We supply palletizing equipment to packaging-line builders, who set it at the end of their lines to stack cartons beside working staff. We need a six-axis collaborative palletizing arm with its suction gripper, carried on a lift column.

1. Volume is 300 a year. It is a fairly premium product: reliability comes first, but cost still counts.
2. It carries a 20 kg carton, besides the gripper, at a reach of 1,700 mm.
3. Cartons measure 320 × 260 mm and up, and are gripped from above. One badly seated suction point must not lose the carton.
4. The arm's mounting face travels at least 1,400 mm, from 950 mm above the floor or lower, at 200 mm/s or more.
5. The arm also shifts at least 140 mm toward the pallet, for the far row. Two positions are enough.
6. The arm swings at least half a turn either way. Its three main axes reach 70°/s and its wrist axes 160°/s. It returns to a taught place within 0.5 mm.
7. It works without a fence, to ISO 10218-1 and ISO/TS 15066, and notices a push of 150 N on the arm. Staff guide it by hand at the wrist.
8. A power cut drops neither arm nor carton.
9. The tool face follows ISO 9409-1-50-4-M6.
10. The arm is protected to IP54. The hall is at 0 to 45 °C.
11. Our separate cabinet gives 48 V DC fused at 50 A, two stop channels, 230 V AC and air at 6 bar.
12. The column stands within 1.1 × 1.1 m of floor and 3.1 m of height. The arm weighs at most 90 kg, so that a site hoist can change it, and everything together at most 1,100 kg.
13. Gears last 8,000 working hours.

## Design

**1. What a stretched arm must hold**

The worst case is a level arm with the gripper pointing down and the carton on the far side of the flange. I split the reach into 845 mm of upper arm, 734 mm of forearm and 121 mm of wrist. The gripper holds the carton 138 mm off the flange's axis. With estimated link masses:

- Shoulder (J2): 20×1.72 + gripper 3×1.65 + wrist 5×1.58 + forearm 8×1.39 + elbow 7×0.88 + upper arm 30×0.29 = 73 kg m, or about 720 N m.
- Elbow (J3): 20×0.87 + 3×0.80 + 5×0.73 + 8×0.55 = 28 kg m, or about 274 N m.
- J4 and J5: 20×9.81×0.138 = 27 N m, about 30 with the gripper. At J4, the drive of J5 hangs beside the axis and adds about 12.
- J1 and J6 stand upright and only accelerate. J1 sees about 110 kg m².

A spring to balance J2 loses. Picking up the carton changes the torque by 20×9.81×1.72 = 337 N m, so a fixed spring is wrong by half of that either way.

**2. Gears without play, and a torque sensor in each joint**

A planetary gear with 3 arcminutes of play moves the flange 1.5 mm at 1,700 mm, against 0.5 mm allowed. I take hollow strain wave gears with frameless motors.

| Joint | Ratio | Needs, N m | Gives, lasting / peak | Speed |
|---|---|---|---|---|
| J1 | 120 | acceleration | 520 / 880 | 100°/s |
| J2 | 160 | 720 | 720 / 1,100 | 80°/s |
| J3 | 160 | 274 | 280 / 480 | 95°/s |
| J4, J5 | 100 | 42, 30 | 80 / 200 | 180°/s |
| J6 | 100 | acceleration | 32 / 80 | 180°/s |

J3's motor has a stack of 27 mm. At 26 mm it would last at only 270 N m, 4 short of the need; 270×27/26 = 280 N m covers it, and stays within the 281 at which the gear may last. The extra 25 g cost J2 about 0.2 N m.

J1's 520 N m would bring the stretched arm to full speed in 1.75×110/520 = 0.4 s. Its output bearing takes the arm's whole overturning moment: 1,100 N m at J2's peak, against a rating of 1,127.

Motor current can't detect a touch. J2's motor makes 6.48×160 = 1,037 N m before losses and 720 after, so the gear hides some 317 N m. A 150 N push at the flange makes only 255. Each joint therefore has a spoked 7075 ring with four strain gauges between its gear and the neighbouring link.

Spring-applied brakes hold the arm without power: 7×160 = 1,120 N m at J2 and 3×160 = 480 at J3.

**3. Links side by side, with the wrist back on the forearm's axis**

J2 and J3 both sit on one side of the upper arm, whose tube runs 235 mm beside J1. The elbow comes back to 9.9 mm from J1's plane. A straight forearm would leave the wrist 195 mm off J4's axis, and the carton would load J4 with another 38 N m at rest. An S-shaped forearm brings the wrist centre back onto that axis.

- The upper arm is a 6061-T6 tube, 120 mm outside and 108 inside. At 1,100 N m it sees 19 MPa along its length, and 22 MPa at its bored ends before the screw holes, which take about a quarter of the section there. At the lasting 720 N m, a notch factor of 3 makes about 58 MPa at their edges, against a fatigue strength of about 97.
- Housings, forearm and base are A356 castings with walls of 4 to 6 mm.
- Both ends of the tube and the wrist end of the forearm are bonded on spigots, and radial screws secure them. At each joint, the link opposite the gear takes the sensor's rim in a bored socket. J2's twelve M6 screws each see 1,100/(0.095×12) = 965 N.

**4. Wires inside, air outside**

Power and signals pass through each joint in a thin tube, gripped at both ends so that no twist reaches a plug. The wrist's tubes have a 13 mm bore. The wire bundle (5 mm), air hose (6 mm) and gripper cable (4.7 mm) would fill 11.4 mm of it, and have to twist by a full turn either way. I don't trust a hose to last there, so hose and cable run outside in a 25 mm conduit with three slack loops. A rotary feed-through at the gripper lets J6 turn without the conduit.

**5. A gripper that forgives one bad cup**

Six 60 mm cups of 95 N hold 570 N, against 196 N of carton. Each cup has its own ejector, so a leak stays with one cup. A single shared ejector would let one missed cup drain the rest. The three valves are normally open: without power the ejectors keep running for as long as there is air.

**6. Lifting about 285 kg**

Arm, carton and carriage weigh about 285 kg by estimate, or 2.8 kN. A belt on a 60 mm pulley needs 84 N m, so an extra gearbox, and a torn belt drops the arm. A 40×10 ball screw needs 2,800×0.01/(2π×0.9) = 5.0 N m from a 9.55 N m servo. The motor's 12 N m brake holds about 7.5 kN at the nut. Whirl of the long screw limits the speed to 230 mm/s.

Two size 30 profile rails stand 550 mm apart, with blocks 220 mm apart. With arm and table stretched forward, an overturning moment of about 2.1 kN m about the screw puts 2.1/(2×0.22) = 4.8 kN on a block rated at 47.3 kN.

For the 160 mm shift, two positions don't justify a second servo. An air cylinder moves the table between shock absorbers, and a spring-applied lock holds its rod.

J1 stands 430 mm before the column's face. J2's cap sweeps about 411 mm, and the ribs start at 420. Upper lift stops like the lower ones, 125 mm wide and 90 deep, would come within 385 mm of J1 and catch the cap. Each is therefore a block 50 mm wide and 70 deep, whose nearest corner stays √(217.5²+360²) = 421 mm from J1. If the drive's peak of 8 kN meets one block alone, 50 mm before the face, the lower of its two M12 screws takes 8,000×0.05×0.08/(0.08²+0.02²) = 4.7 kN, against a proof load of 49 kN in grade 8.8.

**7. Making 300 a year**

- Castings: sand cast on one core each, because 300 a year of each shape won't pay for die-casting dies. They need draft, core prints and 2.5 mm of stock on machined faces. Gear seats, sockets and spigots are milled.
- Shafts, sleeves, sensors, seam rings and tool flange: turned; all but the seam rings are then milled or drilled.
- Caps and collars: PC-ABS mouldings with 3 and 2.5 mm walls. Nine moulds for so few shots are hard to pay back; I accept that for the ribs, screw wells and curved skin.
- Column: S235 sections and laser-cut plate, welded. The seats for rails, bearings and motor are machined after welding.
- Bought: gears, motors, brakes, encoders, bearings, seals, rails, screw, servo, cylinder, energy chain, valves, ejectors and cups.

**8. Assembly and service**

1. Weld and machine the frame. Fit screw and motor, then face plate, rails and stops.
2. Fit the carriage with a shim that puts the nut on the screw's line, then slide, cylinder and table.
3. Build each gear, motor and brake as a cartridge. Slide it into its housing from the seam side, then fit sensor, encoder and drive board.
4. Bolt on the base and add the links outward, threading each wire section as its joint closes.
5. Fit caps, feed-through, gripper and conduit, then the column's covers.

For service, three screws free a cap and expose the drive board. The bonded joints don't come apart, so tube, J2 housing and J3 housing are replaced as one, and so are forearm and J5 housing.

**9. Check against the brief**

1. Volume: the processes suit 300 a year. Cost: not costed; gears, moulds and column have to be priced.
2. Reach: met, 1,700 mm with the wrist straight, and 1,717 mm to the carton's centre with the gripper pointing down. Payload: not shown, for the link masses are estimates. J2 is at its limit, with 73.2×9.81 = 718 N m of its lasting 720, and J3 needs 274 of its 280 with the carton on the far side. Turned inboard, the carton needs only about 220 N m at J3, but then its centre reaches 1,441 mm. Peak torque covers short holds. J3's gear may last at no more than 281 N m, which leaves little for heavier links. If they do weigh more, J3 needs a larger gear and J2's motor has to grow, with its peak still held to 1,100 N m for J1's bearing. J4's output bearing sees about 242 N m of tilt at rest, against a rating of 258, and J1's full 520 N m would add about 190 N m sideways. So with the arm stretched, software has to hold J1 to 180 N m, for √(242²+66²) = 251 N m of tilt, and let J2 and J3 start and stop only gently. J1 then takes 1.1 s to full speed. To be tested with weighed links. Software can't soften the brakes: closing at speed, J1's gives 7×120 = 840 N m and would add about 190×840/520 = 307 N m sideways, for √(242²+307²) = 391 N m of tilt. So the line builder's cabinet has to let the drives slow the arm before its stop channels close the brakes. Without that, J4's bearing gets half as much again as its rating, so J4 needs a larger one, such as size 32's for 580 N m. J2's brake passes 1,120 N m, plus gear friction, to J1's bearing of 1,127, which has to be worked out too. The rare stop itself: to be tested.
3. Cartons: met. The suction plate is 290×230 mm, and five cups still hold 475 N against 196. Whether they keep their vacuum on the buyer's cartons while the arm accelerates: to be tested.
4. Lift: met, 1,600 mm from 850 mm up, at 230 mm/s.
5. Shift: met, 160 mm.
6. Swing: met, J1 turns ±360°. With the table drawn in, J2's cap clears ribs and upper lift stops by about 9 mm. A stretched arm can swing only round the front of the column, so there half a turn either way is missed. How far it must fold to pass has to be worked out, and the line builder asked whether that will do. Speed: met, 80°/s or more on the main axes and 180°/s at the wrist. Return within 0.5 mm: to be tested. One encoder step is 0.02 mm at full reach.
7. Work beside people: missed as drawn, by lift and slide. Whether the arm notices a push of 150 N: to be tested. Lift and slide have no force sensor, and the 9 mm gap between J2's cap and the column can trap a hand. Both need the line builder's risk assessment, and safety laser scanners at the column's foot that halt lift and slide, and keep J2's cap away from the column, while anyone is close. Their fields have to be worked out, and stacking will pause more often. The model still lacks what points 7 and 8 call for, and can't be released before all of it is in. Hand-guiding keys sit in the wrist's cap, but ISO 10218-1 also wants an enabling device and an emergency stop there. Until both are added, hand guiding is missed.
8. Power cut: met for the arm, by brakes and rod lock: J2 holds 1,120 N m against 718, J3 480 against 274, and the lift 7.5 kN against 2.8. The open valves hold the carton only while air lasts. If the cut also stops the compressor, the carton drops once the site's air runs out: missed. The column needs an air receiver behind a non-return valve, and the line builder's cabinet a battery that keeps arm, scanners and controls alive until the carton is set down. Both have to be sized, then tested with the lift standing still at any height.
9. Tool face: met in size, with four M6 threads on a 50 mm circle, a 63 mm boss and a 31.5 mm recess. The fits of boss (h8) and recess (H7) aren't in the model yet.
10. IP54 and temperature: to be tested. The column is vented and not sealed.
11. Supply: stop channels, 230 V and 6 bar are met, as drives, servo and cylinder are made for them. The 48 V isn't shown: the lasting load, 2,300 W or 48 A, is an estimate, and a 50 A fuse carries less in the heat. Software has to cap the joints' power to suit it. J2 and J3 take 47 A of it at lasting torque and full speed, and J1 at full torque and speed adds 19 A or more for a moment. Whether the 50 A fuse rides through that: to be tested. A stronger motor in J2 would draw more, so software must then slow J2 under full load; the 70°/s asked for leaves room.
12. Size: met for the column, about 910×900 mm of floor and 2,733 mm high. Carriage and table overhang the floor plate by up to 550 mm in front; whether the 1.1 m includes that has to be asked. Mass: met by estimate, arm 79 kg and total 953 kg.
13. Gear life: to be tested. J3's estimated cycle mean of 190 N m below 1,000 rpm gives 10,000×(178/190)³×2 = 16,000 h. At top speed J2 to J6 run above the gears' 2,000 rpm rating.

Two more points stay open. Only software limits the rotary joints, so it has to be safety-rated, or they need hard stops. At the far ends of J1, J4 and J5 the conduit bends to a radius of about 45 mm by estimate, tighter than I want for daily use: it needs longer loops, or these joints less travel.

design.py (build123d, millimetres) builds the pieces and their assembly, and ends with product, the parts list, where each made piece names the folder of its shop programs. Its other words: bodies: what moves as one, the first standing still; joins: how the copies of a body hold; joints: a tree, each at 0 in the pose drawn; stops: copies that meet at the end of a range; couples: gears, screws, belts and cables; order: each copy with the way it comes from, and how far; show: about six seconds of the product at work; stands: false if it is held, hung or bolted down; mounted: what a wall, door or bench holds; yearly: how many are made in a year; spec: the ratings, loads, sizes and flows of such a product; drives: what moves each axis; tools: tool points with their payload; unit: two parts of one bought reducer or screw; harnesses: wires and cables with their ends, holds and runs, cut to length; tolerances: datums, sizes and fits that matter, by piece. Part 1 of 5:

FILE: design.py
"""Six-axis collaborative palletizing arm (20 kg, 1700 mm) with its suction gripper, on a lift column."""

import functools
import math
from bisect import bisect
from itertools import accumulate
from types import SimpleNamespace

from build123d import *


class Sizes(SimpleNamespace):
    """A named set of sizes."""
    __hash__ = object.__hash__

    def but(self, **changed):
        return Sizes(**{**vars(self), **changed})


# ---------------------------------------------------------------- axes
SHOULDER_HEIGHT, UPPER_ARM, FOREARM, WRIST, SIDE_OFFSET = 344.3, 845, 734, 121, 9.9
BASE_LEVEL = 1400  # the arm's mounting face above the floor
POSE = {1: -4, 2: 68, 3: 47, 4: 0, 5: 65, 6: -4}  # from the upright arm
TRAVEL = {1: 360, 2: 125, 3: 160, 4: 360, 5: 360, 6: 360}
SPEED = {1: 100, 2: 80, 3: 95, 4: 180, 5: 180, 6: 180}
TORQUE = {1: (520, 880), 2: (720, 1100), 3: (280, 480), 4: (80, 200), 5: (80, 200), 6: (32, 80)}  # lasting, peak
SEAM = 3  # between a joint's housing and the link that it drives
PLAY = 0.03  # comes off each spigot in a turned bore


def milled_play(d):
    """Of a pilot in a milled bore."""
    return round(0.00065 * d, 2)


# ---------------------------------------------------------------- the back of a joint
# The 48 V bus steps down twice, each time behind a fuse: wires a pole, their size, amps in each, the fuse, and the grommets' bore
TRUNK = Sizes(name="trunk", ways=3, wire="AWG14", amps=16, fuse=50, grommet=8)
WRIST_FEED = Sizes(name="wrist", ways=3, wire="AWG20", amps=4.5, fuse=15, grommet=5)
TOOL_FEED = Sizes(name="tool", ways=1, wire="AWG22", amps=1.7, fuse=2.5, grommet=3.5)
# Sockets: x, y and turn on the drive board. The bus passes the joint's bore on one side of the board, and its neck on the other.
LARGE = Sizes(name="large", brake_name="large", board_name="large", bearing=("6807", 35, 47, 7), spring=(46.6, 39.2, 0.6, 2.2), plate=9, m=4, stud=8,
              shaft_bore=27.5, brake_seat=34, flats=32, ring_seat=31, tube=25, tube_body=26.5, tube_bore=22, tube_bearing=("6805", 25, 37, 7),
              brake_d=88, brake_high=30, brake_circle=76, brake_hub=42, brake_screw=40, brake_nm=7, brake_ohms=115, brake_grams=(640, 130, 70),
              ring_d=50, reader_circle=72, post_circle=104, cage_bore=91, window=60, leg_screw=65, boss=5, spacer=15, cap_post=10,
              deck_d=113, deck=5, board_d=124, board_bore=28, board_flat=55, bridge_y=30.5, bridge_pad=(70, 14), lead_bush=(12, 2.6), bore_feed=TRUNK, neck_feed=TRUNK,
              sockets={"bore": (32, -4, 0), "neck": (30, -24, 0), "bore signals": (12, -23, 90), "neck signals": (23, -42, 0),
                       "brake": (-48, -10, 90), "encoder": (-41, -26, 120), "winding": (-33, -39, 120), "sensor": (-27, -12, 90)})
ELBOW = LARGE.but(brake_name="elbow", board_name="elbow", brake_high=20, brake_screw=25, brake_nm=3, brake_ohms=165, brake_grams=(430, 90, 45), bore_feed=WRIST_FEED)
SMALL = Sizes(name="small", brake_name="small", board_name="small", bearing=("6804", 20, 32, 7), spring=(31.6, 26.4, 0.4, 1.6), plate=7.5, m=3, stud=6,
              shaft_bore=16.6, brake_seat=19.8, flats=18.8, ring_seat=18.6, tube=15, tube_body=15.8, tube_bore=13, tube_bearing=("6802", 15, 24, 5),
              brake_d=56, brake_high=20, brake_circle=48, brake_hub=26, brake_screw=25, brake_nm=1, brake_ohms=290, brake_grams=(170, 35, 18),
              ring_d=32, reader_circle=48, post_circle=64, cage_bore=57.5, window=40, leg_screw=50, boss=4, spacer=8, cap_post=20,
              deck_d=72, deck=4, board_d=86, board_bore=18, board_flat=39, bridge_y=23, bridge_pad=(40, 8), lead_bush=(8, 1.8), bore_feed=WRIST_FEED, neck_feed=WRIST_FEED,
              sockets={"bore": (26, -7, 0), "neck": (22, -19, 0), "bore signals": (9.5, -19, 90), "neck signals": (12, -33, 0),
                       "brake": (-35, -6, 90), "encoder": (-28, -19, 120), "winding": (-20.5, -29, 120), "sensor": (-21, -8, 90)})
WRIST_END = SMALL.but(board_name="wrist", bore_feed=TOOL_FEED, sockets={**SMALL.sockets, "bore": (26, -7, 180), "keys": (-10, -33.5, 0)})
BOARD_TURN, PEG, TIE_HOLE, TIE_POST = 30, (10.9, -2.3, 3), (50, -19, 4), (8, 14)  # the motor's side of a drive board is its +y
PINS = {"motor": ("MOTOR_U", "MOTOR_V", "MOTOR_W"), "brake": ("BRAKE_HIGH", "BRAKE_LOW"), "encoder": ("+3V3", "GND", "SCK", "MISO", "CS_MOTOR", "CS_OUTPUT"),
        "winding": ("WINDING", "GND"), "sensor": ("+3V3", "GND", "SENSOR_TX", "SENSOR_RX"), "keys": ("+3V3", "GND", "KEYS"), "signals": ("STO1", "STO_RETURN", "STO2", "CANH", "CANL")}
BRIDGE = [("+3V3", "BRIDGE_P"), ("BRIDGE_P", "GND"), ("BRIDGE_N", "GND"), ("+3V3", "BRIDGE_N")]  # the four gauges, in turn round the sensor
TOOL_PINS = [(f"TOOL{port}_24V", *(f"OUT{k}" for k in ways), *(f"IN{k}" for k in ways), "GND") for port, ways in ((1, (1, 2, 3)), (2, (4, 5, 6)))]
POSTS, LEG_SCREWS, LEG_PILOT, BOARD_REST = (60, 180, 300), (48, 192, 288), 2, (6, 52)
MOTOR_SIDE, SIGNAL_SIDE = 120, 240  # where leads climb to the drive board
ENCODER_HIGH, ENCODER_GAP, READ_GAP = 18.5, 0.5, 0.4
RING_HUB, RING_HIGH, RING_APART, RING_SCREW, RING_SCREWS = 4, 8, 1, (2.5, 4), (135, 225)
BRAKE_HUB_FROM, BRAKE_GAP, BRAKE_FLOAT = 10, 0.2, 1
BOARD, BRACKET, PAD, GROMMET_HOLE, WASHER = 1.6, 1.5, 2, 12, 0.5
SENSOR_BOARD_D, SENSOR_BOARD_CIRCLE, TUBE_STOP, GAUGE, GAUGE_BEND = 54, 45, 1.5, (6, 2.6, 0.3), 3.5
OUTPUT_FACE, PILOT, SLEEVE_FOOT = 4, 2.5, 5  # the gear's output face behind the seam; length of a pilot; the stator sleeve's flange
BAND, BAND_LAP, BAND_GRIP, DOWEL, DOWEL_LONG = 1.2, 1, 0.3, 3, 8
SEAL, SEAL_TRACK, SEAL_LIP, PRELOAD = (3, 4), 1.5, 0.3, 0.4  # a lip seal's section, the wall that it runs on, its lip's grip; the wave spring's travel


def power_pins(feed, fused=False):
    return ("+48V_FUSED" if fused else "+48V",) * feed.ways + ("GND",) * feed.ways


def drive(**given):
    """One size of joint. Its stations are measured from the seam toward the cap."""
    j = Sizes(**given)
    j.seat = OUTPUT_FACE + j.out_long
    j.gear_back = j.seat + j.body_long
    j.input_end = j.gear_back + j.input_long
    j.plate_seat = j.input_end + j.carrier + j.input_m + 1.5 + PILOT
    j.plate_back = j.plate_seat + j.back.plate
    j.encoder = j.plate_back + j.back.brake_high + ENCODER_GAP
    j.deck = j.encoder + ENCODER_HIGH
    j.board = j.deck + j.back.deck + j.back.boss
    j.bracket = j.board + BOARD + j.back.spacer
    j.cap_seat = j.bracket + BRACKET + j.back.cap_post
    j.mouth = j.flange_d + 1
    j.track_d = j.sensor_d + 2 * SEAL_TRACK
    j.seal_d = j.track_d + 2 * SEAL[0]
    j.pilot_d = j.body_d + milled_play(j.body_d)
    j.rim_d = j.sensor_d - milled_play(j.sensor_d)
    j.rim_z = -(SEAM + j.deep) / 2
    j.dowel_r = j.sensor_d / 2 - 3.5
    return j


# Gear, motor and torque sensor of each size of joint. gear_nm holds at 2000 rpm for 10,000 hours; J2 and J3 may last at more (819 and 281 N m),
# and over a palletizing cycle their cubic mean is 430 and 190 N m at under 1000 rpm. tilt_nm is what the output bearing takes.
# Each motor is wound (kt, N m an amp) to reach its joint's top speed on 48 V. The screws in the gears are of grade 12.9
RATIO = {1: 120, 2: 160, 3: 160, 4: 100, 5: 100, 6: 100}
SIZE_45 = drive(size=45, gear_nm=523, tilt_nm=1127, r=103, back=LARGE, gear_grams=(6800, 2000, 860), ledge=14,
                flange_d=195, flange=16, flange_circle=180, flange_n=18, flange_m=6, flange_screw=30, body_d=160, body_long=44,
                out_d=134, out_long=32, out_circle=100, out_n=12, out_m=8, out_screw=20, bore=52, shaft_d=62,
                input_d=70, input_long=8, input_circle=61, input_m=5, input_screw=65, carrier=59, tie_circle=134, tie_m=5, tie_screw=90, plate_d=146,
                stator_d=115, stack=50, winding=6.5, gap_d=87, rotor_bore=72, slots=24, poles=28, kt=0.24, motor_rpm=2150, motor_grams=(1097, 370, 683), sleeve_d=122,
                leads=("AWG12", 27), lead_pitch=3, sensor_d=190, deep=22, web=14, rim_r=81, hub_r=59, spoke=24, slit=(14, 6), corner=5.5, rim_n=12, rim_m=6, rim_screw=20)
SIZE_32 = drive(size=32, gear_nm=178, tilt_nm=580, r=79, back=ELBOW, gear_grams=(3060, 900, 400), ledge=10,
                flange_d=147, flange=11, flange_circle=132, flange_n=12, flange_m=5, flange_screw=20, body_d=115, body_long=32.5,
                out_d=97, out_long=25, out_circle=72, out_n=12, out_m=6, out_screw=16, bore=36, shaft_d=44,
                input_d=54, input_long=7, input_circle=45, input_m=4, input_screw=40, carrier=35, tie_circle=100, tie_m=4, tie_screw=65, plate_d=113,
                stator_d=85, stack=27, winding=5.5, gap_d=63, rotor_bore=51, slots=18, poles=20, kt=0.187, motor_rpm=2600, motor_grams=(341, 174, 219), sleeve_d=91,
                leads=("AWG16", 13.5), lead_pitch=2.1, sensor_d=143, deep=19, web=10, rim_r=60, hub_r=43, spoke=18, slit=(11, 4), corner=3.5, rim_n=12, rim_m=5, rim_screw=16)
SIZE_25 = drive(size=25, gear_nm=87, tilt_nm=258, r=65, back=SMALL, gear_grams=(1428, 420, 200), ledge=8,
                flange_d=115, flange=9, flange_circle=102, flange_n=12, flange_m=4, flange_screw=16, body_d=90, body_long=27.5,
                out_d=76, out_long=21, out_circle=57, out_n=12, out_m=4, out_screw=12, bore=29, shaft_d=35,
                input_d=42, input_long=6, input_circle=35, input_m=3, input_screw=30, carrier=25.5, tie_circle=82, tie_m=3, tie_screw=50, plate_d=89,
                stator_d=70, stack=18, winding=5, gap_d=51, rotor_bore=40, slots=18, poles=20, kt=0.17, motor_rpm=3000, motor_grams=(161, 110, 112), sleeve_d=75,
                leads=("AWG18", 6.8), lead_pitch=1.7, sensor_d=111, deep=17, web=7, rim_r=46, hub_r=34, spoke=12, slit=(8, 3), corner=3.5, rim_n=12, rim_m=4, rim_screw=16)
SIZE_20 = drive(size=20, gear_nm=52, tilt_nm=187, r=51, back=WRIST_END, gear_grams=(938, 276, 120), ledge=6,
                flange_d=95, flange=8, flange_circle=84, flange_n=12, flange_m=3, flange_screw=16, body_d=74, body_long=25.5,
                out_d=62, out_long=19, out_circle=46, out_n=8, out_m=4, out_screw=12, bore=21, shaft_d=26,
                input_d=34, input_long=6, input_circle=27.5, input_m=3, input_screw=25, carrier=20.5, tie_circle=68, tie_m=3, tie_screw=45, plate_d=73.5,
                stator_d=60, stack=10, winding=4.5, gap_d=43, rotor_bore=33, slots=18, poles=20, kt=0.15, motor_rpm=3300, motor_grams=(68, 70, 54), sleeve_d=64,
                leads=("AWG20", 3.3), lead_pitch=1.4, sensor_d=88, deep=16, web=6, rim_r=36, hub_r=28, spoke=9, slit=(6, 2.5), corner=3.5, rim_n=8, rim_m=4, rim_screw=12)

# ---------------------------------------------------------------- housings
# Each is a barrel along z from its seam, with a neck along x. belly, taper: how its radius swells and falls; crown: the cap's edge;
# brow: x, z and lean of the cap's facet; cut: height on the axis and slant of the cap's seam. The neck ends in a socket or a spigot.
TUBE_D, TUBE_BORE = 120, 108
TUBE_END = Sizes(d=110, long=55, play=0.1, bore=94, over=TUBE_D, n=12, m=5, screw=12)
FOREARM_END = Sizes(d=70, long=38, play=0.08, bore=56, over=80, n=8, m=4, screw=12)
SPIGOT_SCREWS, SPIGOT_ROOT, SLEEVE_CHAMFER = 18, 2, 1.5
HOUSING = {
    1: Sizes(name="J1", j=SIZE_45, belly=0, taper=7, high=270, crown=90, brow=(74, 246, 45), cut=(188, 23), wall=5,
             neck_z=118, neck_x=135 - SEAM, neck_r=103, root_r=97, blend=22, socket=SIZE_45, spigot=None, end_wall=31),
    2: Sizes(name="J2", j=SIZE_45, belly=0.5, taper=9, high=275, crown=90, brow=(82, 245, 42), cut=(167, 24), wall=5,
             neck_z=100, neck_x=143, neck_r=80, root_r=98, blend=26, socket=None, spigot=TUBE_END, end_wall=20, collar=43),
    3: Sizes(name="J3", j=SIZE_32, belly=3, taper=7, high=230, crown=78, brow=(55, 208, 46), cut=(150, 27), wall=4.5,
             neck_z=98, neck_x=97, neck_r=75, root_r=77, blend=20, socket=None, spigot=TUBE_END, end_wall=13, collar=45),
    4: Sizes(name="J4", j=SIZE_25, belly=6, taper=9, high=201, crown=84, brow=(44, 182, 46), cut=(133, 26), wall=4.5,
             neck_z=88, neck_x=137 - SIDE_OFFSET - SEAM, neck_r=79, root_r=60, blend=20, socket=SIZE_32, spigot=None, end_wall=23),
    5: Sizes(name="J5", j=SIZE_25, belly=2, taper=8, high=195, crown=72, brow=(45, 176, 44), cut=(127, 25), wall=4,
             neck_z=84, neck_x=89, neck_r=60, root_r=63, blend=18, socket=None, spigot=FOREARM_END, end_wall=10, collar=45),
    6: Sizes(name="J6", j=SIZE_20, belly=2, taper=3, high=184, crown=56, brow=(36, 168, 40), cut=(106, 25), wall=4,
             neck_z=69, neck_x=111 - SEAM, neck_r=65, root_r=40, blend=16, socket=SIZE_25, spigot=None, end_wall=21),
}
CAP_WALL, CAP_FLOOR, GASKET, GASKET_GAP, GASKET_RELIEF, COLLAR_WALL = 3, 2.5, 3, 2.2, 0.9, 2.5
TONGUE, TONGUE_PITCH, TONGUE_PLAY, REGISTER = (4, 1.8, 3), 12, 0.2, (15, 8, 3.5)  # a cap's ribs reach into four milled flats in the housing's rim
STOCK, PRINT = 2.5, 30  # on machined faces of castings; length of a core's print
TUBE_ASIDE = HOUSING[1].neck_x + SEAM + HOUSING[2].neck_z
TUBE_LONG = UPPER_ARM - HOUSING[2].neck_x - HOUSING[3].neck_x
FOREARM_ASIDE = HOUSING[6].neck_x + SEAM + HOUSING[5].neck_z
FOREARM_LONG = FOREARM - HOUSING[4].neck_z - HOUSING[5].neck_x
FOREARM_BEND, FOREARM_TAPER, FOREARM_WALL = (75, 497), 455, 4

# ---------------------------------------------------------------- base, flange, keypad
BASE_HIGH = SHOULDER_HEIGHT - HOUSING[1].neck_z
FOOT_R, FOOT, FOOT_BORE, FLARE, POCKET, BASE_WALL = 128, 18, 144, 100, 72, 6
FOOT_CIRCLE, FOOT_BOLTS, FOOT_DOWELS = 234, [a + b for a in (45, 135, 225, 315) for b in (-10, 10)], (0, 180)
INLET_R, INLET_Z, INLET_SCREWS, INLET_HOLE, INLET_DEEP, PLUG_LONG, EARTH_R = 124, 48, 36, 25, 26, 100, 80
FLANGE_LONG, FLANGE_R, FLANGE_ROOM, FLANGE_FLOOR = WRIST - HOUSING[6].neck_z, 48, 38, 39
FLANGE_BOSS, FLANGE_RECESS, FLANGE_CIRCLE, FLANGE_STEP = 63, 31.5, 50, 6  # ISO 9409-1-50-4-M6
FLANGE_FLAT, TOOL_SOCKET_Z, LAMP_RING, LAMP_Z, LAMPS = 46, -34, 22, -19, (45, 135, 225, 315)
TOOL_BOARD_D, TOOL_BOARD_WIDE, TOOL_BOARD_CIRCLE, TOOL_PORT_X, GAP_PAD, CONVERTER_Y = 73, 50, 52, 19, (24, 14, 9), 13
KEYPAD_X, KEYPAD_Z, KEYPAD, KEYPAD_SCREWS, KEY_MAT, KEY_RIM_D, KEY_RIM, KEY_BOSS = -4, 171, (33, 36, 4.5), (24, 27), 3.4, 25, 2.9, 5
KEYS, KEY_D, KEY_CIRCLE, KEY_TOP, KEY_ROOM = (0, 90, 180, 270), 6, 16, 12.5, 2.9  # over switches 2.5 high

# ---------------------------------------------------------------- gripper and conduit
# The gripper's neck is a rotary feed-through for air and signals. A pin on the J6 housing holds its stator, so the conduit does not turn with J6
NECK_D, NECK_HIGH, NECK_RING, NECK_COLLAR, NECK_OUTLET, NECK_LUG = 84, 50, (-44, -4), 68, (20, 26), (68, 24, 19.5)
STAY_TURN, STAY_R, STAY_PIN, STAY_RING, STAY_Z, STAY_EARS, STAY_SLIT = 120, 60, (6, 80), (102.45, 112, 8), 0.5, (62, 16), 2
GRIP_BEAM, GRIP_BEAM_X, GRIP_BEAM_MITRE, GRIP_PLATE, GRIP_OFFSET = (80, 60, 2.5, 4), (-218, 17), 25, 6, -138
SUCTION_PLATE, CUPS = (290, 230), [(GRIP_OFFSET + x, y) for x in (-105, 0, 105) for y in (-84, 84)]
PLATE_SCREWS = [(GRIP_OFFSET + x, y) for x in (-68, 68) for y in (-18, 18)]
STEM_D, STEM_LONG, STEM_THREAD, STEM_PORT, STEM_ASIDE, CUP_D, CUP_HIGH = 20, 30, 14, 9.5, 90, 60, 49
G14, G18 = (13.16, 1.337), (9.73, 0.907)  # pipe threads G1/4 and G1/8
# Valves, ejectors and switch are packed round the beam
PUSH_IN, UNIT_THICK = (10, 6), 17  # the collar of a push-in port; the bodies that hang on the beam's sides
VALVE_BASE, VALVE_END, VALVE, COIL, VALVE_X, VALVE_PITCH = (96, 44, 14), (18, 26), (18, 46, 12), (17, 24, 9), -146, 28
EJECTOR, EJECTOR_PITCH, EJECTOR_Z, EJECTOR_PORTS, SILENCER = (36, 44), 42, -82, {"air": (-9, -5), "exhaust": (8, -5), "sense": (9, 9)}, (14, 24)
VACUUM_SWITCH, VACUUM_SWITCH_AT, VACUUM_SWITCH_PORT, DIAL = (44, 44), (-36, -88), (3, 14), (26, 8, (0, -7))
CONDUIT_BORE, CONDUIT_D, HOLDER_WIDE, HOLDER_AXIS, HOLDER_SCREWS, STRAP_WIDE, STRAP = 19, 25.5, 22, 26, 54, 10, 1.5
CLIP_BALL, CLIP_STEM = 11, 24
# Each strap's place along its link and its turn round it; the swivel and lean at which its clip is locked, and the height of its ball, so that the conduit leaves it along the loop
TUBE_STRAPS, FOREARM_STRAPS, NECK_STRAP = ((286, -120, 55, -11, 6), (603, -57, -12, -10, 44)), ((26, 60, 126, 33, 6), (309, 21, -14, -10, 6)), (-29, 33, 89, -2, 6)

# ---------------------------------------------------------------- lift column; the arm's first axis stands at x = y = 0
SIDES = (-1, 1)
COLUMN_WIDE, COLUMN_HIGH, COLUMN_FACE, COLUMN_BACK, ROOF_SLOPE = 680, 2730, 430, 1010, 30  # the shoulder turns clear of the face's ribs
BEAM, THICK, MIDDLE, FACE_PLATE, PANEL = 80, 20, 15, 15, 2
SKIM, GROUND, RUN_OUT = 1.5, 0.4, 15  # after welding, the seats of rails, blocks, bearings and motor are milled so deep; the column's long ones are ground
FLOOR_PLATE, FLOOR_PLATE_Y, ANCHORS, EARTH_SCREW = (900, 900), COLUMN_FACE + 220, (800, 400), (100, 400)
SIDE_RAILS, REAR_RAILS, COVER_SCREWS, HANDLE = (60, 835, 1610, 1990), (60, 840, 1620, 2400), (360, 48), (120, 30, 8, 14)
BACK_BAY, BACK_SCREWS, BACK_HANDLE, GLAND_Z = COLUMN_WIDE - 2 * BEAM, 470, 80, 220  # the back is closed by three covers
VENT, VENT_HOLE, VENT_AT, VENT_SLATS = (204, 10), 177, (-50, -145), 8
SLOT, RIB, RIBS, TOP_RIBS = (150, 410, 2450), (30, 10), (-160, -100, 100, 160), (-35, 35)
POST_X, FRONT_POST_Y, REAR_POST_Y = (COLUMN_WIDE - BEAM) / 2, COLUMN_FACE + FACE_PLATE + BEAM / 2 - GROUND, COLUMN_BACK - BEAM / 2
POST_LONG, BAY, BAY_Y = COLUMN_HIGH - THICK, REAR_POST_Y - FRONT_POST_Y - BEAM, (FRONT_POST_Y + REAR_POST_Y) / 2
RAIL = Sizes(wide=28, high=26, waist=20.5, pitch=80, sink=12, top=42, block=(120.4, 58), flange=(93, 90, 16), screws=(52, 72))  # profile rail 30
LIFT_RAIL_X, LIFT_RAIL_Z, LIFT_RAIL_LONG = 275, 1485, 2040
LIFT, LIFT_SPEED, LIFT_FORCE = (-550, 1050), 230, (5400, 8000)  # the screw's whirl limits the speed, the amplifier the peak force
STOP, STOP_X, STOP_BLOCK, STOP_WELL, BUFFER = (90, 150, 10, 125), 242.5, (70, 50, 120), (20, 13), (40, 50)  # the shoulder turns clear of the upper stops' blocks
SCREW_D, LEAD, SCREW_Y, NUT, NUT_Z, NUT_BLOCK = 40, 10, COLUMN_FACE + 90, (63, 93, 78), 1130, (120, 50, 55)
MOTOR_SHELF, SCREW_SHELVES, SHELF_DEEP, SUPPORT, SERVO = 330, (455, 2465), 170, (75, 117, 95), (130, 235, 110, 145)
COUPLING, COUPLING_Z, SCREW_FOOT, SHAFT_KEY = (65, 80), 352, 392, (8, 14.4)
SWITCH, SWITCH_GAP, SWITCH_OVERLAP = (18, 70), 4, 8  # the lift's two overtravel switches see the nut block
CARRIAGE, CARRIAGE_Z, LIFT_BLOCKS = (660, 350), 1235, 220
CARRIAGE_BACK = COLUMN_FACE + GROUND + SKIM - RAIL.top
CARRIAGE_FACE, CARRIAGE_TOP = CARRIAGE_BACK - THICK, CARRIAGE_Z + CARRIAGE[1] / 2
DECK, GUSSET, GUSSET_X, RISER, RISER_X, RAIL_PAD = (540, 700), 120, 185, (60, 80), 150, (40, 20)
TABLE_LEVEL = BASE_LEVEL + SKIM - THICK
REACH_RAIL_LEVEL = TABLE_LEVEL + SKIM - RAIL.top
DECK_TOP, DECK_FRONT = REACH_RAIL_LEVEL + SKIM - RAIL_PAD[1] - RISER[1], CARRIAGE_FACE - DECK[1]
TABLE, TABLE_Y, REACH_BLOCKS, REACH_RAIL_LONG = (480, 410), 15, 250, 640
REACH, REACH_SPEED, REACH_FORCE, CYLINDER, CYLINDER_FEET = 160, 150, (990, 1170), (65, 266, 90), (90, 220)
ROD_WASHER, END_CAP, ROD_LOCK, CYLINDER_SWITCH = (17, 30, 3), 33, 70, (6, 28, 6)
DAMPER, DAMPER_X, DAMPER_AXIS, REAR_LUG_Y = (25, 160), 218, 45, 70
CHAIN, CHAIN_X, CHAIN_R, CHAIN_LOW, CHAIN_FIXED, GUARD = (90, 35), -400, 68, 600, 1360, (110, 45, 4, 455)
CHAIN_Y, CHAIN_END, CHAIN_PITCH, CHAIN_WALL, CARRIED_LINKS = CARRIAGE_FACE - CHAIN[1] / 2, 36, 46, (7, 5), 12
SUPPLY_D, HOSE_PAIR_D, CLIP_FOOT, CARRIAGE_CLIPS, TRAY_CLIPS = 22, 13.5, (2, 20), (-125, -275), (-160, -1000)
CONDUIT_POST, CONDUIT_POST_AT, CONDUIT_POST_TURN, CONDUIT_POST_CLIP = (70, 150), (-210, 180), -34, (68.5, 33)  # the clip's height and rise


# ================================================================ features
UP, DOWN = (Align.CENTER, Align.CENTER, Align.MIN), (Align.CENTER, Align.CENTER, Align.MAX)
FLIP = Rot(180, 0, 0)
PITCH = {2.5: 0.45, 3: 0.5, 4: 0.7, 5: 0.8, 6: 1, 8: 1.25, 10: 1.5, 12: 1.75}
CLEAR = {2.5: 2.9, 3: 3.4, 4: 4.5, 5: 5.5, 6: 6.6, 8: 9, 10: 11, 12: 13.5}
HEAD = {2.5: 4.5, 3: 5.5, 4: 7, 5: 8.5, 6: 10, 8: 13, 10: 16, 12: 18}
KEY = {2.5: 2, 3: 2.5, 4: 3, 5: 4, 6: 5, 8: 6, 10: 8, 12: 10}


def frame(origin, x, z):
    return Plane(origin, x, z).location


def polar(r, angle, z=0):
    return r * math.cos(math.radians(angle)), r * math.sin(math.radians(angle)), z


def spaced(n):
    """n angles at even steps, half a step off the x axis."""
    return [(k + 0.5) * 360 / n for k in range(n)]


def circle_of(d, angles, z, up=True):
    """Places on a bolt circle, whose z points out of the face."""
    return [Pos(*polar(d / 2, a, z)) * (Location() if up else FLIP) for a in angles]


def round_about(r, angles, z):
    """Places on a cylinder, whose z points outward."""
    return [frame(polar(r, a, z), (0, 0, 1), polar(1, a)) for a in angles]


def broken(corners):
    """An outline of (r, z); a third number chamfers that corner."""
    points = []
    for k, (r, z, *size) in enumerate(corners):
        for other in (corners[k - 1], corners[(k + 1) % len(corners)]) if size else ():
            share = size[0] / math.dist((r, z), other[:2])
            points.append((r + (other[0] - r) * share, z + (other[1] - z) * share))
        points += [] if size else [(r, z)]
    return points


def section(corners):
    """The half section of a round piece."""
    return Face(Wire.make_polygon([(r, 0, z) for r, z in broken(corners)]))


def turned(corners):
    return Solid.revolve(section(corners), 360, Axis.Z)


def grid(across, along, z, count=(2, 2), at=(0, 0)):
    return [Pos(*at, z) * p for p in GridLocations(across, along, *count).local_locations]


def ring(inner, outer, low, high):
    """The outline of a plain ring, by its diameters."""
    return [(inner / 2, low), (outer / 2, low), (outer / 2, high), (inner / 2, high)]


def drilled(places, d, depth, **more):
    return Sizes(**{**dict(places=places, d=d, depth=depth, thread=None, ream=False, sink=0, well=None, through=True), **more})


def tapped(places, m, depth, through=False, pitch=None):
    pitch = pitch or PITCH[m]
    return drilled(places, round((m - pitch) * 20) / 20, depth + (0 if through else 2 * pitch), thread=(m, pitch, depth), through=through)


def reamed(places, d, depth, through=False):
    return drilled(places, d, depth, ream=True, through=through)


def holes(sets):
    """The solids that sets of holes take away."""
    tools = []
    for h in sets:
        r, above = h.d / 2, 0.5
        if h.thread and h.through:
            side = [(h.thread[0] / 2, -h.depth), (h.thread[0] / 2, above)]
        elif h.thread or h.well:
            wide, deep = (h.thread[0], h.thread[2]) if h.thread else h.well
            side = [(r, -h.depth), (r, -deep), (wide / 2, -deep), (wide / 2, above)]
        elif h.sink:
            side = [(r, -h.depth), (r, r - h.sink / 2), (h.sink / 2 + above, above)]
        else:
            side = [(r, -h.depth), (r, above)]
        tool = turned([(0, above), (0, -h.depth), *side])
        tools += [place * tool for place in h.places]
    return tools


def make_round(outline, sets=()):
    """A turned piece with its holes."""
    with BuildPart() as piece:
        revolve(section(outline), Axis.Z)
        if sets:
            add(holes(sets), mode=Mode.SUBTRACT)
    return piece.part


# ================================================================ the skin of a housing and its cap
def ease(t):
    t = min(max(t, 0), 1)
    return t * t * (3 - 2 * t)


def blend(a, b, width):
    """The greater of two distances, rounded where they come within width of each other."""
    return max(a, b) + max(width - abs(a - b), 0) ** 3 / (6 * width * width)


def off_skin(h, x, y, z):
    """How far a point lies outside the barrel, its crown and brow, and the neck that blends into it."""
    widest = h.neck_z - 25
    radius = h.j.r + h.belly * ease(z / widest) - (h.taper + h.belly) * (max(z - widest, 0) / (h.high - widest)) ** 2
    barrel = blend(math.hypot(x, y) - radius, z - h.high, h.crown)
    brow_x, brow_z, lean = h.brow
    across, up, _ = polar(1, lean)
    barrel = blend(barrel, (x - brow_x) * across + (z - brow_z) * up, h.crown / 8)
    flare = ease(x / (h.neck_x - 12)) if h.socket else (max(x, 0) / h.neck_x) ** 3
    neck = math.hypot(y, z - h.neck_z, min(x, 0)) - h.root_r - (h.neck_r - h.root_r) * flare
    return -blend(-barrel, -neck, 0.01 + h.blend * ease(z / 25) * ease((h.neck_x - x) / 25))


def on_skin(h, way, wall):
    """Where a ray from the crossing of barrel and neck meets the skin, moved inward by wall."""
    low, high = 0, h.high
    for _ in range(40):
        reach = (low + high) / 2
        spot = (reach * way[0], reach * way[1], h.neck_z + reach * way[2])
        low, high = (reach, high) if off_skin(h, *spot) < 0 else (low, reach)
    nudged = lambda k, step: off_skin(h, *(v + step * (i == k) for i, v in enumerate(spot)))
    x, y, z = (nudged(k, 0.01) - nudged(k, -0.01) for k in range(3))
    return Vector(spot) - Vector(x * ease((h.neck_x - spot[0]) / 20), y, z * ease(spot[2] / 20)).normalized() * wall


@functools.cache
def skin(h, wall=0, rows=56, half=24):
    """One loft from the seam's circle, over the crown, to the neck's circle."""
    foot, mouth = math.atan2(h.j.r, h.neck_z), math.atan2(h.neck_r, h.neck_x)

    def ray(t, turn):
        near, far = (1 - t) * (foot - math.pi / 2) - t * mouth, (1 - t) * (-foot - math.pi / 2) + t * (mouth - 2 * math.pi)
        way, spread = (near + far) / 2, (near - far) / 2
        u, v = math.cos(spread), -math.sin(spread) * math.cos(turn)
        return u * math.cos(way) - v * math.sin(way), math.sin(spread) * math.sin(turn), u * math.sin(way) + v * math.cos(way)

    spine = [on_skin(h, ray(k / 400, 0), wall) for k in range(401)]
    run = [0, *accumulate((b - a).length for a, b in zip(spine, spine[1:]))]
    sections = []
    for row in range(rows + 1):
        k = min(bisect(run, along := run[-1] * row / rows), 400) - 1
        t = (k + (along - run[k]) / (run[k + 1] - run[k])) / 400
        left = [on_skin(h, ray(t, math.pi * i / half), wall) for i in range(half + 1)]
        right = [Vector(p.X, -p.Y, p.Z) for p in left[::-1]]
        ends = [Vector(0, (8 * left[1].Y - left[2].Y) / 6, 0), Vector(0, (left[-3].Y - 8 * left[-2].Y) / 6, 0)]
        sections.append(Wire([Edge.make_spline(left, ends, parameters=list(range(half + 1)), scale=False),
                              Edge.make_spline(right, [v / 2 for v in ends[::-1]], parameters=list(range(0, 2 * half + 1, 2)), scale=False)]))
    return Solid.make_loft(sections)


def cap_plane(h, lift=0):
    """The slanted face between housing and cap."""
    level, slant = h.cut
    across, up, _ = polar(1, slant)
    return Plane((0, 0, level), (across, 0, up), (-up, 0, across)).offset(lift)


def neck_frame(h):
    """At the neck's end, z outward: the next joint's seam for a socket, the shoulder for a spigot."""
    return frame((h.neck_x + (SEAM if h.socket else 0), 0, h.neck_z), (0, 0, 1), (1, 0, 0))


# ================================================================ links
def socket_cuts(j, band_to=None):
    """The bore that takes a torque sensor's rim, and the band's recess outside it."""
    r = j.sensor_d / 2
    return [turned([(0, -j.deep), (r, -j.deep), (r, -SEAM - 0.6), (r + 1.6, 1 - SEAM), (0, 1 - SEAM)]),
            turned(ring(2 * (j.r - BAND), 2 * j.r + 8, band_to or -j.deep, 0))]


def socket_core(j, inward):
    """The cast passage under a socket, with the core's print."""
    r = j.sensor_d / 2
    return turned([(0, -inward), (r - 8, -inward), (r - 8, STOCK - j.deep - 0.5), (r - STOCK, STOCK - j.deep + 1), (r - STOCK, PRINT), (0, PRINT + 3)])


def rim_screws(j):
    return round_about(j.r - BAND - 0.3, spaced(j.rim_n), j.rim_z)


def socket_holes(j, at=Location()):
    return [reamed([at * Pos(j.dowel_r, 0, -j.deep)], DOWEL, DOWEL_LONG / 2),
            drilled([at * p * Pos(0, 0, 0.3) for p in rim_screws(j)], CLEAR[j.rim_m], j.r - j.sensor_d / 2, sink=2.24 * j.rim_m + 0.6)]


def spigot_screws(end, r):
    return round_about(r, spaced(end.n), SPIGOT_SCREWS)


def collar_screws(r):
    return round_about(r, (90, 270), SPIGOT_SCREWS)


def sleeve_end_holes(end, at):
    """The holes of a link's end that goes over a spigot."""
    wall = (end.over - end.d) / 2 + 1
    return [drilled([at * p for p in spigot_screws(end, end.over / 2)], CLEAR[end.m], wall, sink=2.24 * end.m),
            drilled([at * p for p in collar_screws(end.over / 2)], CLEAR[4], wall)]


@functools.cache
def housing_room(h):
    """The cored inside of a housing"""
    j, neck = h.j, neck_frame(h)
    top, pilot, mouth = j.seat + j.ledge, j.body_d / 2 - STOCK, j.mouth / 2 - STOCK
    outside, wall = j.r + h.belly / 2, h.end_wall + (SEAM if h.socket else 0)
    ledge = turned([(0, -5), (outside, -5), (outside, top + (outside - pilot) / 5), (pilot - 5, top - 1), (0, top - 1)])
    end_wall = neck * turned([(0, 2 - wall), (h.neck_r + 20, -wall - 2), (h.neck_r + 20, 9), (0, 9)])
    front = turned([(0, -PRINT - 3), (mouth, -PRINT), (mouth, j.seat - STOCK - 1), (pilot, j.seat - STOCK + 0.5), (pilot, top + 8), (0, top + 8)])
    if h.socket:
        passage = socket_core(h.socket, wall + 1.5)
    else:
        passage = turned([(0, -wall - 3), (h.spigot.bore / 2, -wall - 3), (h.spigot.bore / 2, h.spigot.long + PRINT), (0, h.spigot.long + PRINT + 3)])
    return skin(h, h.wall) - ledge - end_wall + front + neck * passage


def housing_outside(h):
    return skin(h).split(cap_plane(h), Keep.BOTTOM)


def housing_holes(h):
    j, neck, end = h.j, neck_frame(h), h.spigot
    gear = tapped(circle_of(j.flange_circle, spaced(j.flange_n), j.seat, False), j.flange_m, j.ledge + 0.7 * j.flange_m, through=True)
    if h.socket:
        return [gear, *socket_holes(h.socket, neck)]
    wall = (end.d - end.bore) / 2 + 1
    return [gear, tapped([neck * p for p in spigot_screws(end, end.d / 2)], end.m, wall, through=True),
            tapped([neck * p for p in collar_screws(end.d / 2)], 4, wall, through=True)]


def spigot(end):
    """Its root is rounded, for the link's whole moment passes there"""
    r = (end.d - end.play) / 2
    half = section([(0, -2), (r + 2 * SPIGOT_ROOT, -2), (r + 2 * SPIGOT_ROOT, 0), (r, 0), (r, end.long, 1), (0, end.long)])
    return Solid.revolve(half.fillet_2d(SPIGOT_ROOT, half.vertices().sort_by_distance((r, 0, 0))[:1]), 360, Axis.Z)


def registers(h):
    """The middle of each flat in a housing's rim; x points into the wall."""
    places = []
    for angle in (0, 90, 180, 270):
        ray = cap_plane(h).location * Rot(0, 0, angle)
        outside = bisect(range(10 * h.high), 0, key=lambda tenths: off_skin(h, *(ray * Pos(tenths / 10, 0, 0)).position)) / 10
        places.append(ray * Pos(outside - h.wall + 0.6, 0, 0))
    return places


def make_housing(h):
    j, neck, (flat, cutter, deep) = h.j, neck_frame(h), REGISTER
    seal, mouth, pilot = j.seal_d / 2, j.mouth / 2, j.pilot_d / 2
    outside, room = housing_outside(h), housing_room(h)
    with BuildPart() as housing:
        add(outside)
        if h.spigot:
            add(neck * spigot(h.spigot))
        add(room, mode=Mode.SUBTRACT)
        revolve(section([(0, -1), (seal + 1.4, -1), (seal, 0.4), (seal, SEAL[1]), (mouth, SEAL[1]), (mouth, j.seat), (pilot, j.seat, 0.6), (pilot, j.seat + j.ledge + 2),
                         (0, j.seat + j.ledge + 2)]), Axis.Z, mode=Mode.SUBTRACT)  # the seats of seal and gear
        with BuildSketch(*(Plane(at * Pos(-cutter / 2, 0, -deep)) for at in registers(h))):
            SlotCenterToCenter(flat, cutter, 90)
        extrude(amount=deep + 1, mode=Mode.SUBTRACT)
        if h.socket:
            add([neck * cut for cut in socket_cuts(h.socket)], mode=Mode.SUBTRACT)
        add(holes(housing_holes(h)), mode=Mode.SUBTRACT)
    return housing.part


def drafted(d, low, high, angle=1):
    """A boss or well of diameter d at low, which widens toward high."""
    return turned([(0, low), (d / 2, low), (d / 2 + abs(high - low) * math.tan(math.radians(angle)), high), (0, high)])


def cap_features(h):
    """A cap's bosses, the openings from outside, and the blind holes from inside."""
    back, seat, top = h.j.back, h.j.cap_seat, h.high + 5
    posts, well = circle_of(back.post_circle, POSTS, 0), HEAD[back.m] + 1.5
    bosses = [p * drafted(well + 3.5, seat, top) for p in posts]
    openings = [p * (drafted(well, seat + CAP_FLOOR, top) + drafted(CLEAR[back.m], seat, seat + CAP_FLOOR + 1)) for p in posts]
    pilots = []
    if h is HOUSING[6]:  # hand-guiding keys
        pad, r = Pos(KEYPAD_X, 0, KEYPAD_Z + BOARD), KEY_RIM_D / 2
        bosses += [pad * p * drafted(KEY_BOSS, 0, KEY_TOP) for p in grid(*KEYPAD_SCREWS, 0)]
        bosses.append(pad * turned([(r, KEY_RIM), (r + 1.4, KEY_RIM), (r + 1.6, KEY_TOP), (r - 0.2, KEY_TOP)]))  # squeezes the mat's rim
        pilots += [pad * p * drafted(1.7, 6.5, -1, 0.6) for p in grid(*KEYPAD_SCREWS, 0)]
        openings += [pad * p * drafted(KEY_D + 0.5, KEY_MAT + 2, KEY_TOP + 3, 3) for p in circle_of(KEY_CIRCLE, KEYS, 0)]
    return bosses, openings, pilots


@functools.cache
def cap_ribs(h):
    """Two ribs up the cap's wall at each register, and the tongues that they end in below the rim"""
    (deep, thick, long), ribs, tongues = TONGUE, [], []
    for at in registers(h):
        face = Plane(at * Pos(-TONGUE_PLAY, 0, 0))
        outward = Vector(face.x_dir.X, face.x_dir.Y, 0).normalized()
        with BuildPart() as pair:
            with BuildSketch(Plane(face.origin, outward, (0, 0, 1)).offset(-3 * long)), GridLocations(0, TONGUE_PITCH, 1, 2):
                Rectangle(2 * deep, thick)
            extrude(amount=h.high / 2, taper=-0.55)
        ribs += pair.solids()
        flank = Plane(face.origin, z_dir=face.x_dir if face.x_dir.Z < -0.1 else outward - Vector(0, 0, 0.05))
        tongues += [rib.split(cap_plane(h, -long), Keep.TOP).split(cap_plane(h, GASKET_GAP), Keep.BOTTOM).split(flank, Keep.BOTTOM) for rib in pair.solids()]
    return ribs, tongues


@functools.cache
def cap_room(h):
    bosses, _, pilots = cap_features(h)
    room = skin(h, CAP_WALL).split(cap_plane(h, -2), Keep.TOP).cut(*bosses, *cap_ribs(h)[0])
    return room.fuse(*pilots) if pilots else room


@functools.cache
def cap_outside(h):
    return skin(h).split(cap_plane(h, GASKET_GAP), Keep.TOP)


def make_cap(h):
    outside, room, openings, tongues = cap_outside(h), cap_room(h), cap_features(h)[1], cap_ribs(h)[1]
    with BuildPart() as cap:
        add(outside)
        add(room, mode=Mode.SUBTRACT)
        add(tongues)
        add(openings, mode=Mode.SUBTRACT)
    return cap.part


def gasket_edges(h):
    """Points round the outer and inner edge of a cap's gasket. It lies on the housing's rim, outside the registers."""
    plane = cap_plane(h)
    rim = plane.to_local_coords(skin(h).split(plane, Keep.TOP).faces().filter_by(GeomType.PLANE)[0].outer_wire())
    spots = [rim.position_at(k / 48) for k in range(48)]
    middle = sum(spots, Vector()) / len(spots)
    return [[tuple(p + (middle - p).normalized() * inset)[:2] for p in spots] for inset in (0.1, h.wall - 0.9)]


def make_gasket(h):
    outer, inner = (Wire([Edge.make_spline([Vector(p) for p in edge], periodic=True)]) for edge in gasket_edges(h))
    (flat, cutter, _), (high, left, _, right) = REGISTER, (cap_plane(h).location.inverse() * at for at in registers(h))
    with BuildPart() as gasket:
        extrude(Face(outer, [inner]), GASKET, (0, 0, 1))
        with BuildSketch(*(Plane(at * Pos(GASKET_RELIEF - cutter / 2, 0, 0)) for at in (high, left, right))):
            SlotCenterToCenter(flat, cutter, 90)
        extrude(amount=GASKET + 1, both=True, mode=Mode.SUBTRACT)  # where the cap's tongues lean over the rim
    return gasket.part


def collar_bodies(h):
    """A collar's cone, the room in it, and the well of its screw; the half on +y is the piece."""
    big, small, link = h.neck_r, h.spigot.over / 2 + 2.5, h.spigot.over / 2 + 0.1
    wall = COLLAR_WALL * math.hypot(1, (big - small) / h.collar)
    screw = collar_screws(link)[0]
    cone = turned([(0, 0), (big, 0), (small, h.collar), (0, h.collar)])
    for z, side in ((0.1, 1), (h.collar - 0.1, -1)):  # draft on its end faces
        cone = cone.split(Plane((0, 0, z), z_dir=(0, -0.0095, side)), Keep.TOP)
    room = turned([(0, -1), (big - wall + 0.4, -1), (link - 0.5, h.collar), (0, h.collar)]) - screw * drafted(12, -3, 30) + turned(ring(0, 2 * link, -1, h.collar + 1))
    return cone, room, screw * (drafted(8, COLLAR_WALL, 30) + drafted(CLEAR[4], -0.5, COLLAR_WALL + 1))


def make_collar(h):
    cone, room, well = collar_bodies(h)
    with BuildPart() as collar:
        add(cone)
        add([room, well], mode=Mode.SUBTRACT)
        split(bisect_by=Plane.XZ.offset(-0.2), keep=Keep.BOTTOM)
    return collar.part


def tube_holes():
    return [s for at in (Location(), Pos(0, 0, TUBE_LONG) * FLIP) for s in sleeve_end_holes(TUBE_END, at)]


def tube_outline():
    """Both ends are bored for the spigots"""
    end = [(TUBE_BORE / 2, TUBE_END.long + 3), (TUBE_END.d / 2, TUBE_END.long + 2), (TUBE_END.d / 2, 0, SLEEVE_CHAMFER), (TUBE_D / 2, 0)]
    return end + [(r, TUBE_LONG - z, *chamfer) for r, z, *chamfer in end[::-1]]


def make_upper_arm_tube():
    return make_round(tube_outline(), tube_holes())


def forearm_station(along):
    """The place and radius of the forearm's section, so far beyond the J4 seam."""
    start, end = FOREARM_BEND
    aside = lambda at: FOREARM_ASIDE * ease((at - start) / (end - start))
    slim = FOREARM_END.over / 2
    radius = slim + (SIZE_25.r - slim) * max(1 - (along - SIZE_25.deep) / FOREARM_TAPER, 0) ** 1.6
    slope = aside(along + 0.5) - aside(along - 0.5)
    return Plane((aside(along), 0, -along), (1, 0, slope), (-slope, 0, 1)), radius


FOREARM_TIP = Pos(FOREARM_ASIDE, 0, -FOREARM_LONG)


def forearm_skin(wall=0):
    stations = [forearm_station(SEAM + (FOREARM_LONG - SEAM) * k / 28) for k in range(29)]
    return Solid.make_loft([Wire.make_circle(radius - wall, plane) for plane, radius in stations])


def forearm_room():
    j, bore, long = SIZE_25, FOREARM_END.d / 2 - STOCK, FOREARM_END.long
    end_wall = turned([(0, 1 - j.deep), (j.r + 5, -j.deep - 10), (j.r + 5, 1), (0, 1)])
    tip_wall = FOREARM_TIP * turned([(0, -1), (bore + 12, -1), (bore + 12, long + 6), (bore - 2, long - 2), (0, long - 2)])
    tip = FOREARM_TIP * turned([(0, -PRINT - 3), (bore, -PRINT), (bore, long + 8), (0, long + 8)])
    return forearm_skin(FOREARM_WALL) - end_wall - tip_wall + socket_core(j, j.deep + 14) + tip


def forearm_holes():
    return socket_holes(SIZE_25) + sleeve_end_holes(FOREARM_END, FOREARM_TIP)


def make_forearm():
    outside, room, r, deep = forearm_skin(), forearm_room(), FOREARM_END.d / 2, FOREARM_END.long + 3
    with BuildPart() as forearm:
        add(outside)
        add(room, mode=Mode.SUBTRACT)
        add(socket_cuts(SIZE_25), mode=Mode.SUBTRACT)
        add(FOREARM_TIP * turned([(0, -1), (r + SLEEVE_CHAMFER + 1, -1), (r, SLEEVE_CHAMFER), (r, deep), (0, deep)]), mode=Mode.SUBTRACT)
        add(holes(forearm_holes()), mode=Mode.SUBTRACT)
    return forearm.part


def base_radius(z):
    """The base's barrel has a degree of draft"""
    return SIZE_45.r + (BASE_HIGH - SIZE_45.deep - z) * math.tan(math.radians(1.1))


INLET = frame((0, -INLET_R, INLET_Z), (1, 0, 0), (0, -1, 0))


def base_outside(stock=0):
    """The base's barrel with its flared foot, four bolt pockets and the socket's boss."""
    top = BASE_HIGH - SEAM + stock
    with BuildPart() as base:
        revolve(section([(0, -stock), (FOOT_R + stock / 40, -stock), (FOOT_R - 0.5, FOOT + 2), (base_radius(FLARE) - 1, FLARE + 4), (0, FLARE + 4)]), Axis.Z)
        with BuildSketch(Plane.XY.offset(FOOT)):
            with PolarLocations(FOOT_R, 4, 45):
                Rectangle(70, POCKET)
        extrude(amount=FLARE, taper=-3, mode=Mode.SUBTRACT)
        revolve(section([(0, 1), (base_radius(1), 1), (base_radius(top), top), (0, top)]), Axis.Z)
        with BuildSketch(Plane.XY.offset(FOOT - 4)):
            with Locations((0, 20 - INLET_R - STOCK)):
                RectangleRounded(INLET_SCREWS + 22, 40, 8)
        extrude(amount=INLET_Z + INLET_SCREWS / 2 + 12 - FOOT, taper=1.2)
    return base.part


def base_room():
    shelf = BASE_HIGH - SIZE_45.deep - 7
    inner = lambda z: base_radius(z) - BASE_WALL
    hollow = turned([(0, -PRINT), (FOOT_BORE / 2 - 2, -PRINT), (FOOT_BORE / 2, 10), (inner(10), 10, 4), (inner(shelf - 10), shelf - 10), (SIZE_45.sensor_d / 2 - 12, shelf + 3), (0, shelf + 3)])
    return hollow + Pos(0, 0, BASE_HIGH) * socket_core(SIZE_45, SIZE_45.deep + 20)


def inlet_screws(z=0):
    return [INLET * Pos(x * INLET_SCREWS / 2, y * INLET_SCREWS / 2, z) for x in (-1, 1) for y in (-1, 1)]


def base_holes():
    return [drilled(circle_of(FOOT_CIRCLE, FOOT_BOLTS, 0, False), CLEAR[10], FOOT + 0.5), reamed(circle_of(FOOT_CIRCLE, FOOT_DOWELS, 0, False), 8, 11),
            tapped(circle_of(2 * EARTH_R, (225,), 0, False), 4, 10.5, through=True), *socket_holes(SIZE_45, Pos(0, 0, BASE_HIGH)),
            drilled([INLET], INLET_HOLE, 27), tapped(inlet_screws(), 3, 8)]


def make_base():
    outside, room = base_outside(), base_room()
    with BuildPart() as base:
        add(outside)
        add(room, mode=Mode.SUBTRACT)
        add([Pos(0, 0, BASE_HIGH) * cut for cut in socket_cuts(SIZE_45)], mode=Mode.SUBTRACT)
        with Locations(INLET):
            Box(90, 2 * INLET_Z + 10, 10, align=UP, mode=Mode.SUBTRACT)  # the socket's milled face
        add(holes(base_holes()), mode=Mode.SUBTRACT)
    return base.part


def flange_outline():
    j, face = SIZE_20, -FLANGE_LONG
    return [(0, face + FLANGE_STEP), (FLANGE_RECESS / 2, face + FLANGE_STEP), (FLANGE_RECESS / 2, face, 0.5), (FLANGE_BOSS / 2, face, 0.5), (FLANGE_BOSS / 2, face + FLANGE_STEP),
            (FLANGE_R, face + FLANGE_STEP, 2.5), (FLANGE_R, -LAMP_RING - 4), (j.r - 0.4, -LAMP_RING - 1), (j.r - 0.4, -LAMP_RING), (j.r - BAND, -LAMP_RING), (j.r - BAND, -SEAM),
            (j.sensor_d / 2, -SEAM, 0.6), (j.sensor_d / 2, -j.deep), (FLANGE_ROOM, -j.deep), (FLANGE_ROOM, -FLANGE_FLOOR), (0, -FLANGE_FLOOR)]


TOOL_SOCKETS = round_about(FLANGE_FLAT, (0, 180), TOOL_SOCKET_Z)


def flange_holes():
    return [tapped(circle_of(FLANGE_CIRCLE, spaced(4), -FLANGE_LONG, False), 6, 8.5), reamed(circle_of(FLANGE_CIRCLE, (0,), -FLANGE_LONG, False), 6, 7),
            tapped(circle_of(TOOL_BOARD_CIRCLE, (90, 270), -FLANGE_FLOOR), 3, 7), *socket_holes(SIZE_20),
            tapped(TOOL_SOCKETS, 8, FLANGE_FLAT - FLANGE_ROOM + 1, through=True, pitch=0.5), drilled(round_about(SIZE_20.r - BAND, LAMPS, LAMP_Z), 3, 13)]


def make_tool_flange():
    with BuildPart() as flange:
        revolve(section(flange_outline()), Axis.Z)
        with Locations(*[p * Pos(-6, 0, 0) for p in TOOL_SOCKETS]):
            Box(26, 40, 5, align=UP, mode=Mode.SUBTRACT)  # flats under the tool sockets
        add(holes(flange_holes()), mode=Mode.SUBTRACT)
    return flange.part

# ================================================================ made pieces of a joint
def seam_ring_outline(j):
    """The seal's track. It is bonded on the sensor's rim, where its lip stops it, and stands clear of link and housing."""
    bore, track, low, stop = j.sensor_d / 2, j.track_d / 2, 0.2 - SEAM, OUTPUT_FACE - 0.5
    return [(bore, low, 0.3), (j.r - BAND, low), (j.r - BAND, BAND_LAP - SEAM), (j.r - 0.2, BAND_LAP - SEAM), (j.r - 0.2, -0.5), (track, -0.5),
            (track, stop + 1, 0.6), (bore - 1.5, stop + 1), (bore - 1.5, stop), (bore, stop)]


def band_outline(j):
    """It lies between two shoulders, over the rim screws and the seam ring's edge."""
    r = j.r - BAND_GRIP
    return ring(2 * (r - BAND), 2 * r, 0.1 - (LAMP_RING if j is SIZE_20 else j.deep), BAND_LAP - SEAM - 0.1)


def sensor_outline(j):
    r, bore, seat, pilot = j.rim_d / 2, j.back.tube_bore / 2, (j.back.tube_body + PLAY) / 2, (j.shaft_d + 10 - PLAY) / 2
    return [(bore, -j.web, 0.4), (j.rim_r, -j.web), (j.rim_r, -j.deep), (r, -j.deep, 0.6), (r, OUTPUT_FACE - 0.5, 0.3), (j.hub_r, OUTPUT_FACE - 0.5), (j.hub_r, OUTPUT_FACE),
            (pilot, OUTPUT_FACE), (pilot, OUTPUT_FACE + PILOT, 0.5), (seat, OUTPUT_FACE + PILOT, 0.5), (seat, TUBE_STOP - j.web), (bore, TUBE_STOP - j.web)]


def sensor_holes(j):
    return [drilled(circle_of(j.out_circle, spaced(j.out_n), -j.web, False), CLEAR[j.out_m], j.web + OUTPUT_FACE + 0.5, well=(HEAD[j.out_m] + 1, j.out_m + 0.3)),
            tapped(circle_of(SENSOR_BOARD_CIRCLE, (90, 270), -j.web, False), 2.5, 5.5), reamed([Pos(j.dowel_r, 0, -j.deep) * FLIP], DOWEL + 0.1, DOWEL_LONG / 2 + 1),
            tapped(round_about(j.sensor_d / 2, spaced(j.rim_n), j.rim_z), j.rim_m, j.sensor_d / 2 - j.rim_r + 0.5, through=True)]


def sensor_windows(j):
    """The four windows between the spokes, and the slit in each spoke."""
    with BuildSketch() as windows:
        Circle(j.rim_r - 0.3)
        Circle(j.hub_r + 0.3, mode=Mode.SUBTRACT)
        Rectangle(j.sensor_d, j.spoke, mode=Mode.SUBTRACT)
        Rectangle(j.spoke, j.sensor_d, mode=Mode.SUBTRACT)
        fillet(windows.vertices(), j.corner)
        with PolarLocations((j.rim_r + j.hub_r) / 2, 4):
            SlotOverall(*j.slit)
    return windows.sketch


def make_torque_sensor(j):
    windows = sensor_windows(j)
    with BuildPart() as sensor:
        revolve(section(sensor_outline(j)), Axis.Z)
        extrude(windows, j.deep, both=True, mode=Mode.SUBTRACT)
        add(holes(sensor_holes(j)), mode=Mode.SUBTRACT)
    return sensor.part


def gauge_place(j, k):
    """In the root of a spoke's flank, where torque strains it most (300 to 800 microstrain), and halfway through the web, where tilt doesn't.
    z points into the window and x toward the sensor board. Two gauges are stretched while two are squeezed."""
    side, aside = (-1) ** k, j.spoke / 2 + j.corner
    centre = Vector(math.sqrt((j.hub_r + 0.3 + j.corner) ** 2 - aside ** 2), side * aside, (OUTPUT_FACE - 0.5 - j.web) / 2)
    facing = Vector(polar(1, side * (90 - math.degrees(GAUGE[1] / 2 / j.corner))))
    return Rot(0, 0, 90 * k) * frame(centre - facing * j.corner, (0, 0, -1), facing)


def cable_tube_outline(j, stock=0):
    """From its stop in the sensor. Its shoulder seats the output's encoder ring; stock is ground off."""
    b, start = j.back, TUBE_STOP - j.web
    bore, body, seat = b.tube_bore / 2, (b.tube_body - PLAY) / 2 + stock, (b.tube - PLAY) / 2 + stock
    shoulder, long = j.encoder + RING_HIGH + RING_APART - start, j.board + BOARD - start
    return [(bore, 0, 0.3), (body, 0, 0.4), (body, shoulder), (seat, shoulder), (seat, long, 0.4), (bore, long, 0.3)]


def rotor_shaft_outline(j, stock=0):
    """From the face that seats on the wave generator; stock is ground off the bearing's seat."""
    b, cup, seat = j.back, j.input_d / 2, j.back.bearing[1] / 2 + 0.005
    shoulder, step = j.plate_seat - PILOT - j.input_end, j.encoder - j.input_end
    return [(j.bore / 2, 0), (cup, 0), (cup, -3, 0.4), (cup + 2.5, -3), (cup + 2.5, PILOT), ((j.rotor_bore - PLAY) / 2, PILOT), ((j.rotor_bore - PLAY) / 2, j.carrier, 0.4),
            (seat + 0.9, j.carrier), (seat + 0.9, shoulder), (seat + stock, shoulder), (seat + stock, shoulder + b.bearing[3]), (b.brake_seat / 2, shoulder + b.bearing[3] + 1),
            (b.brake_seat / 2, step), ((b.ring_seat - PLAY) / 2, step), ((b.ring_seat - PLAY) / 2, step + RING_HIGH - 1, 0.3), (b.shaft_bore / 2, step + RING_HIGH - 1),
            (b.shaft_bore / 2, j.carrier - 5), (j.bore / 2, j.carrier - 5)]
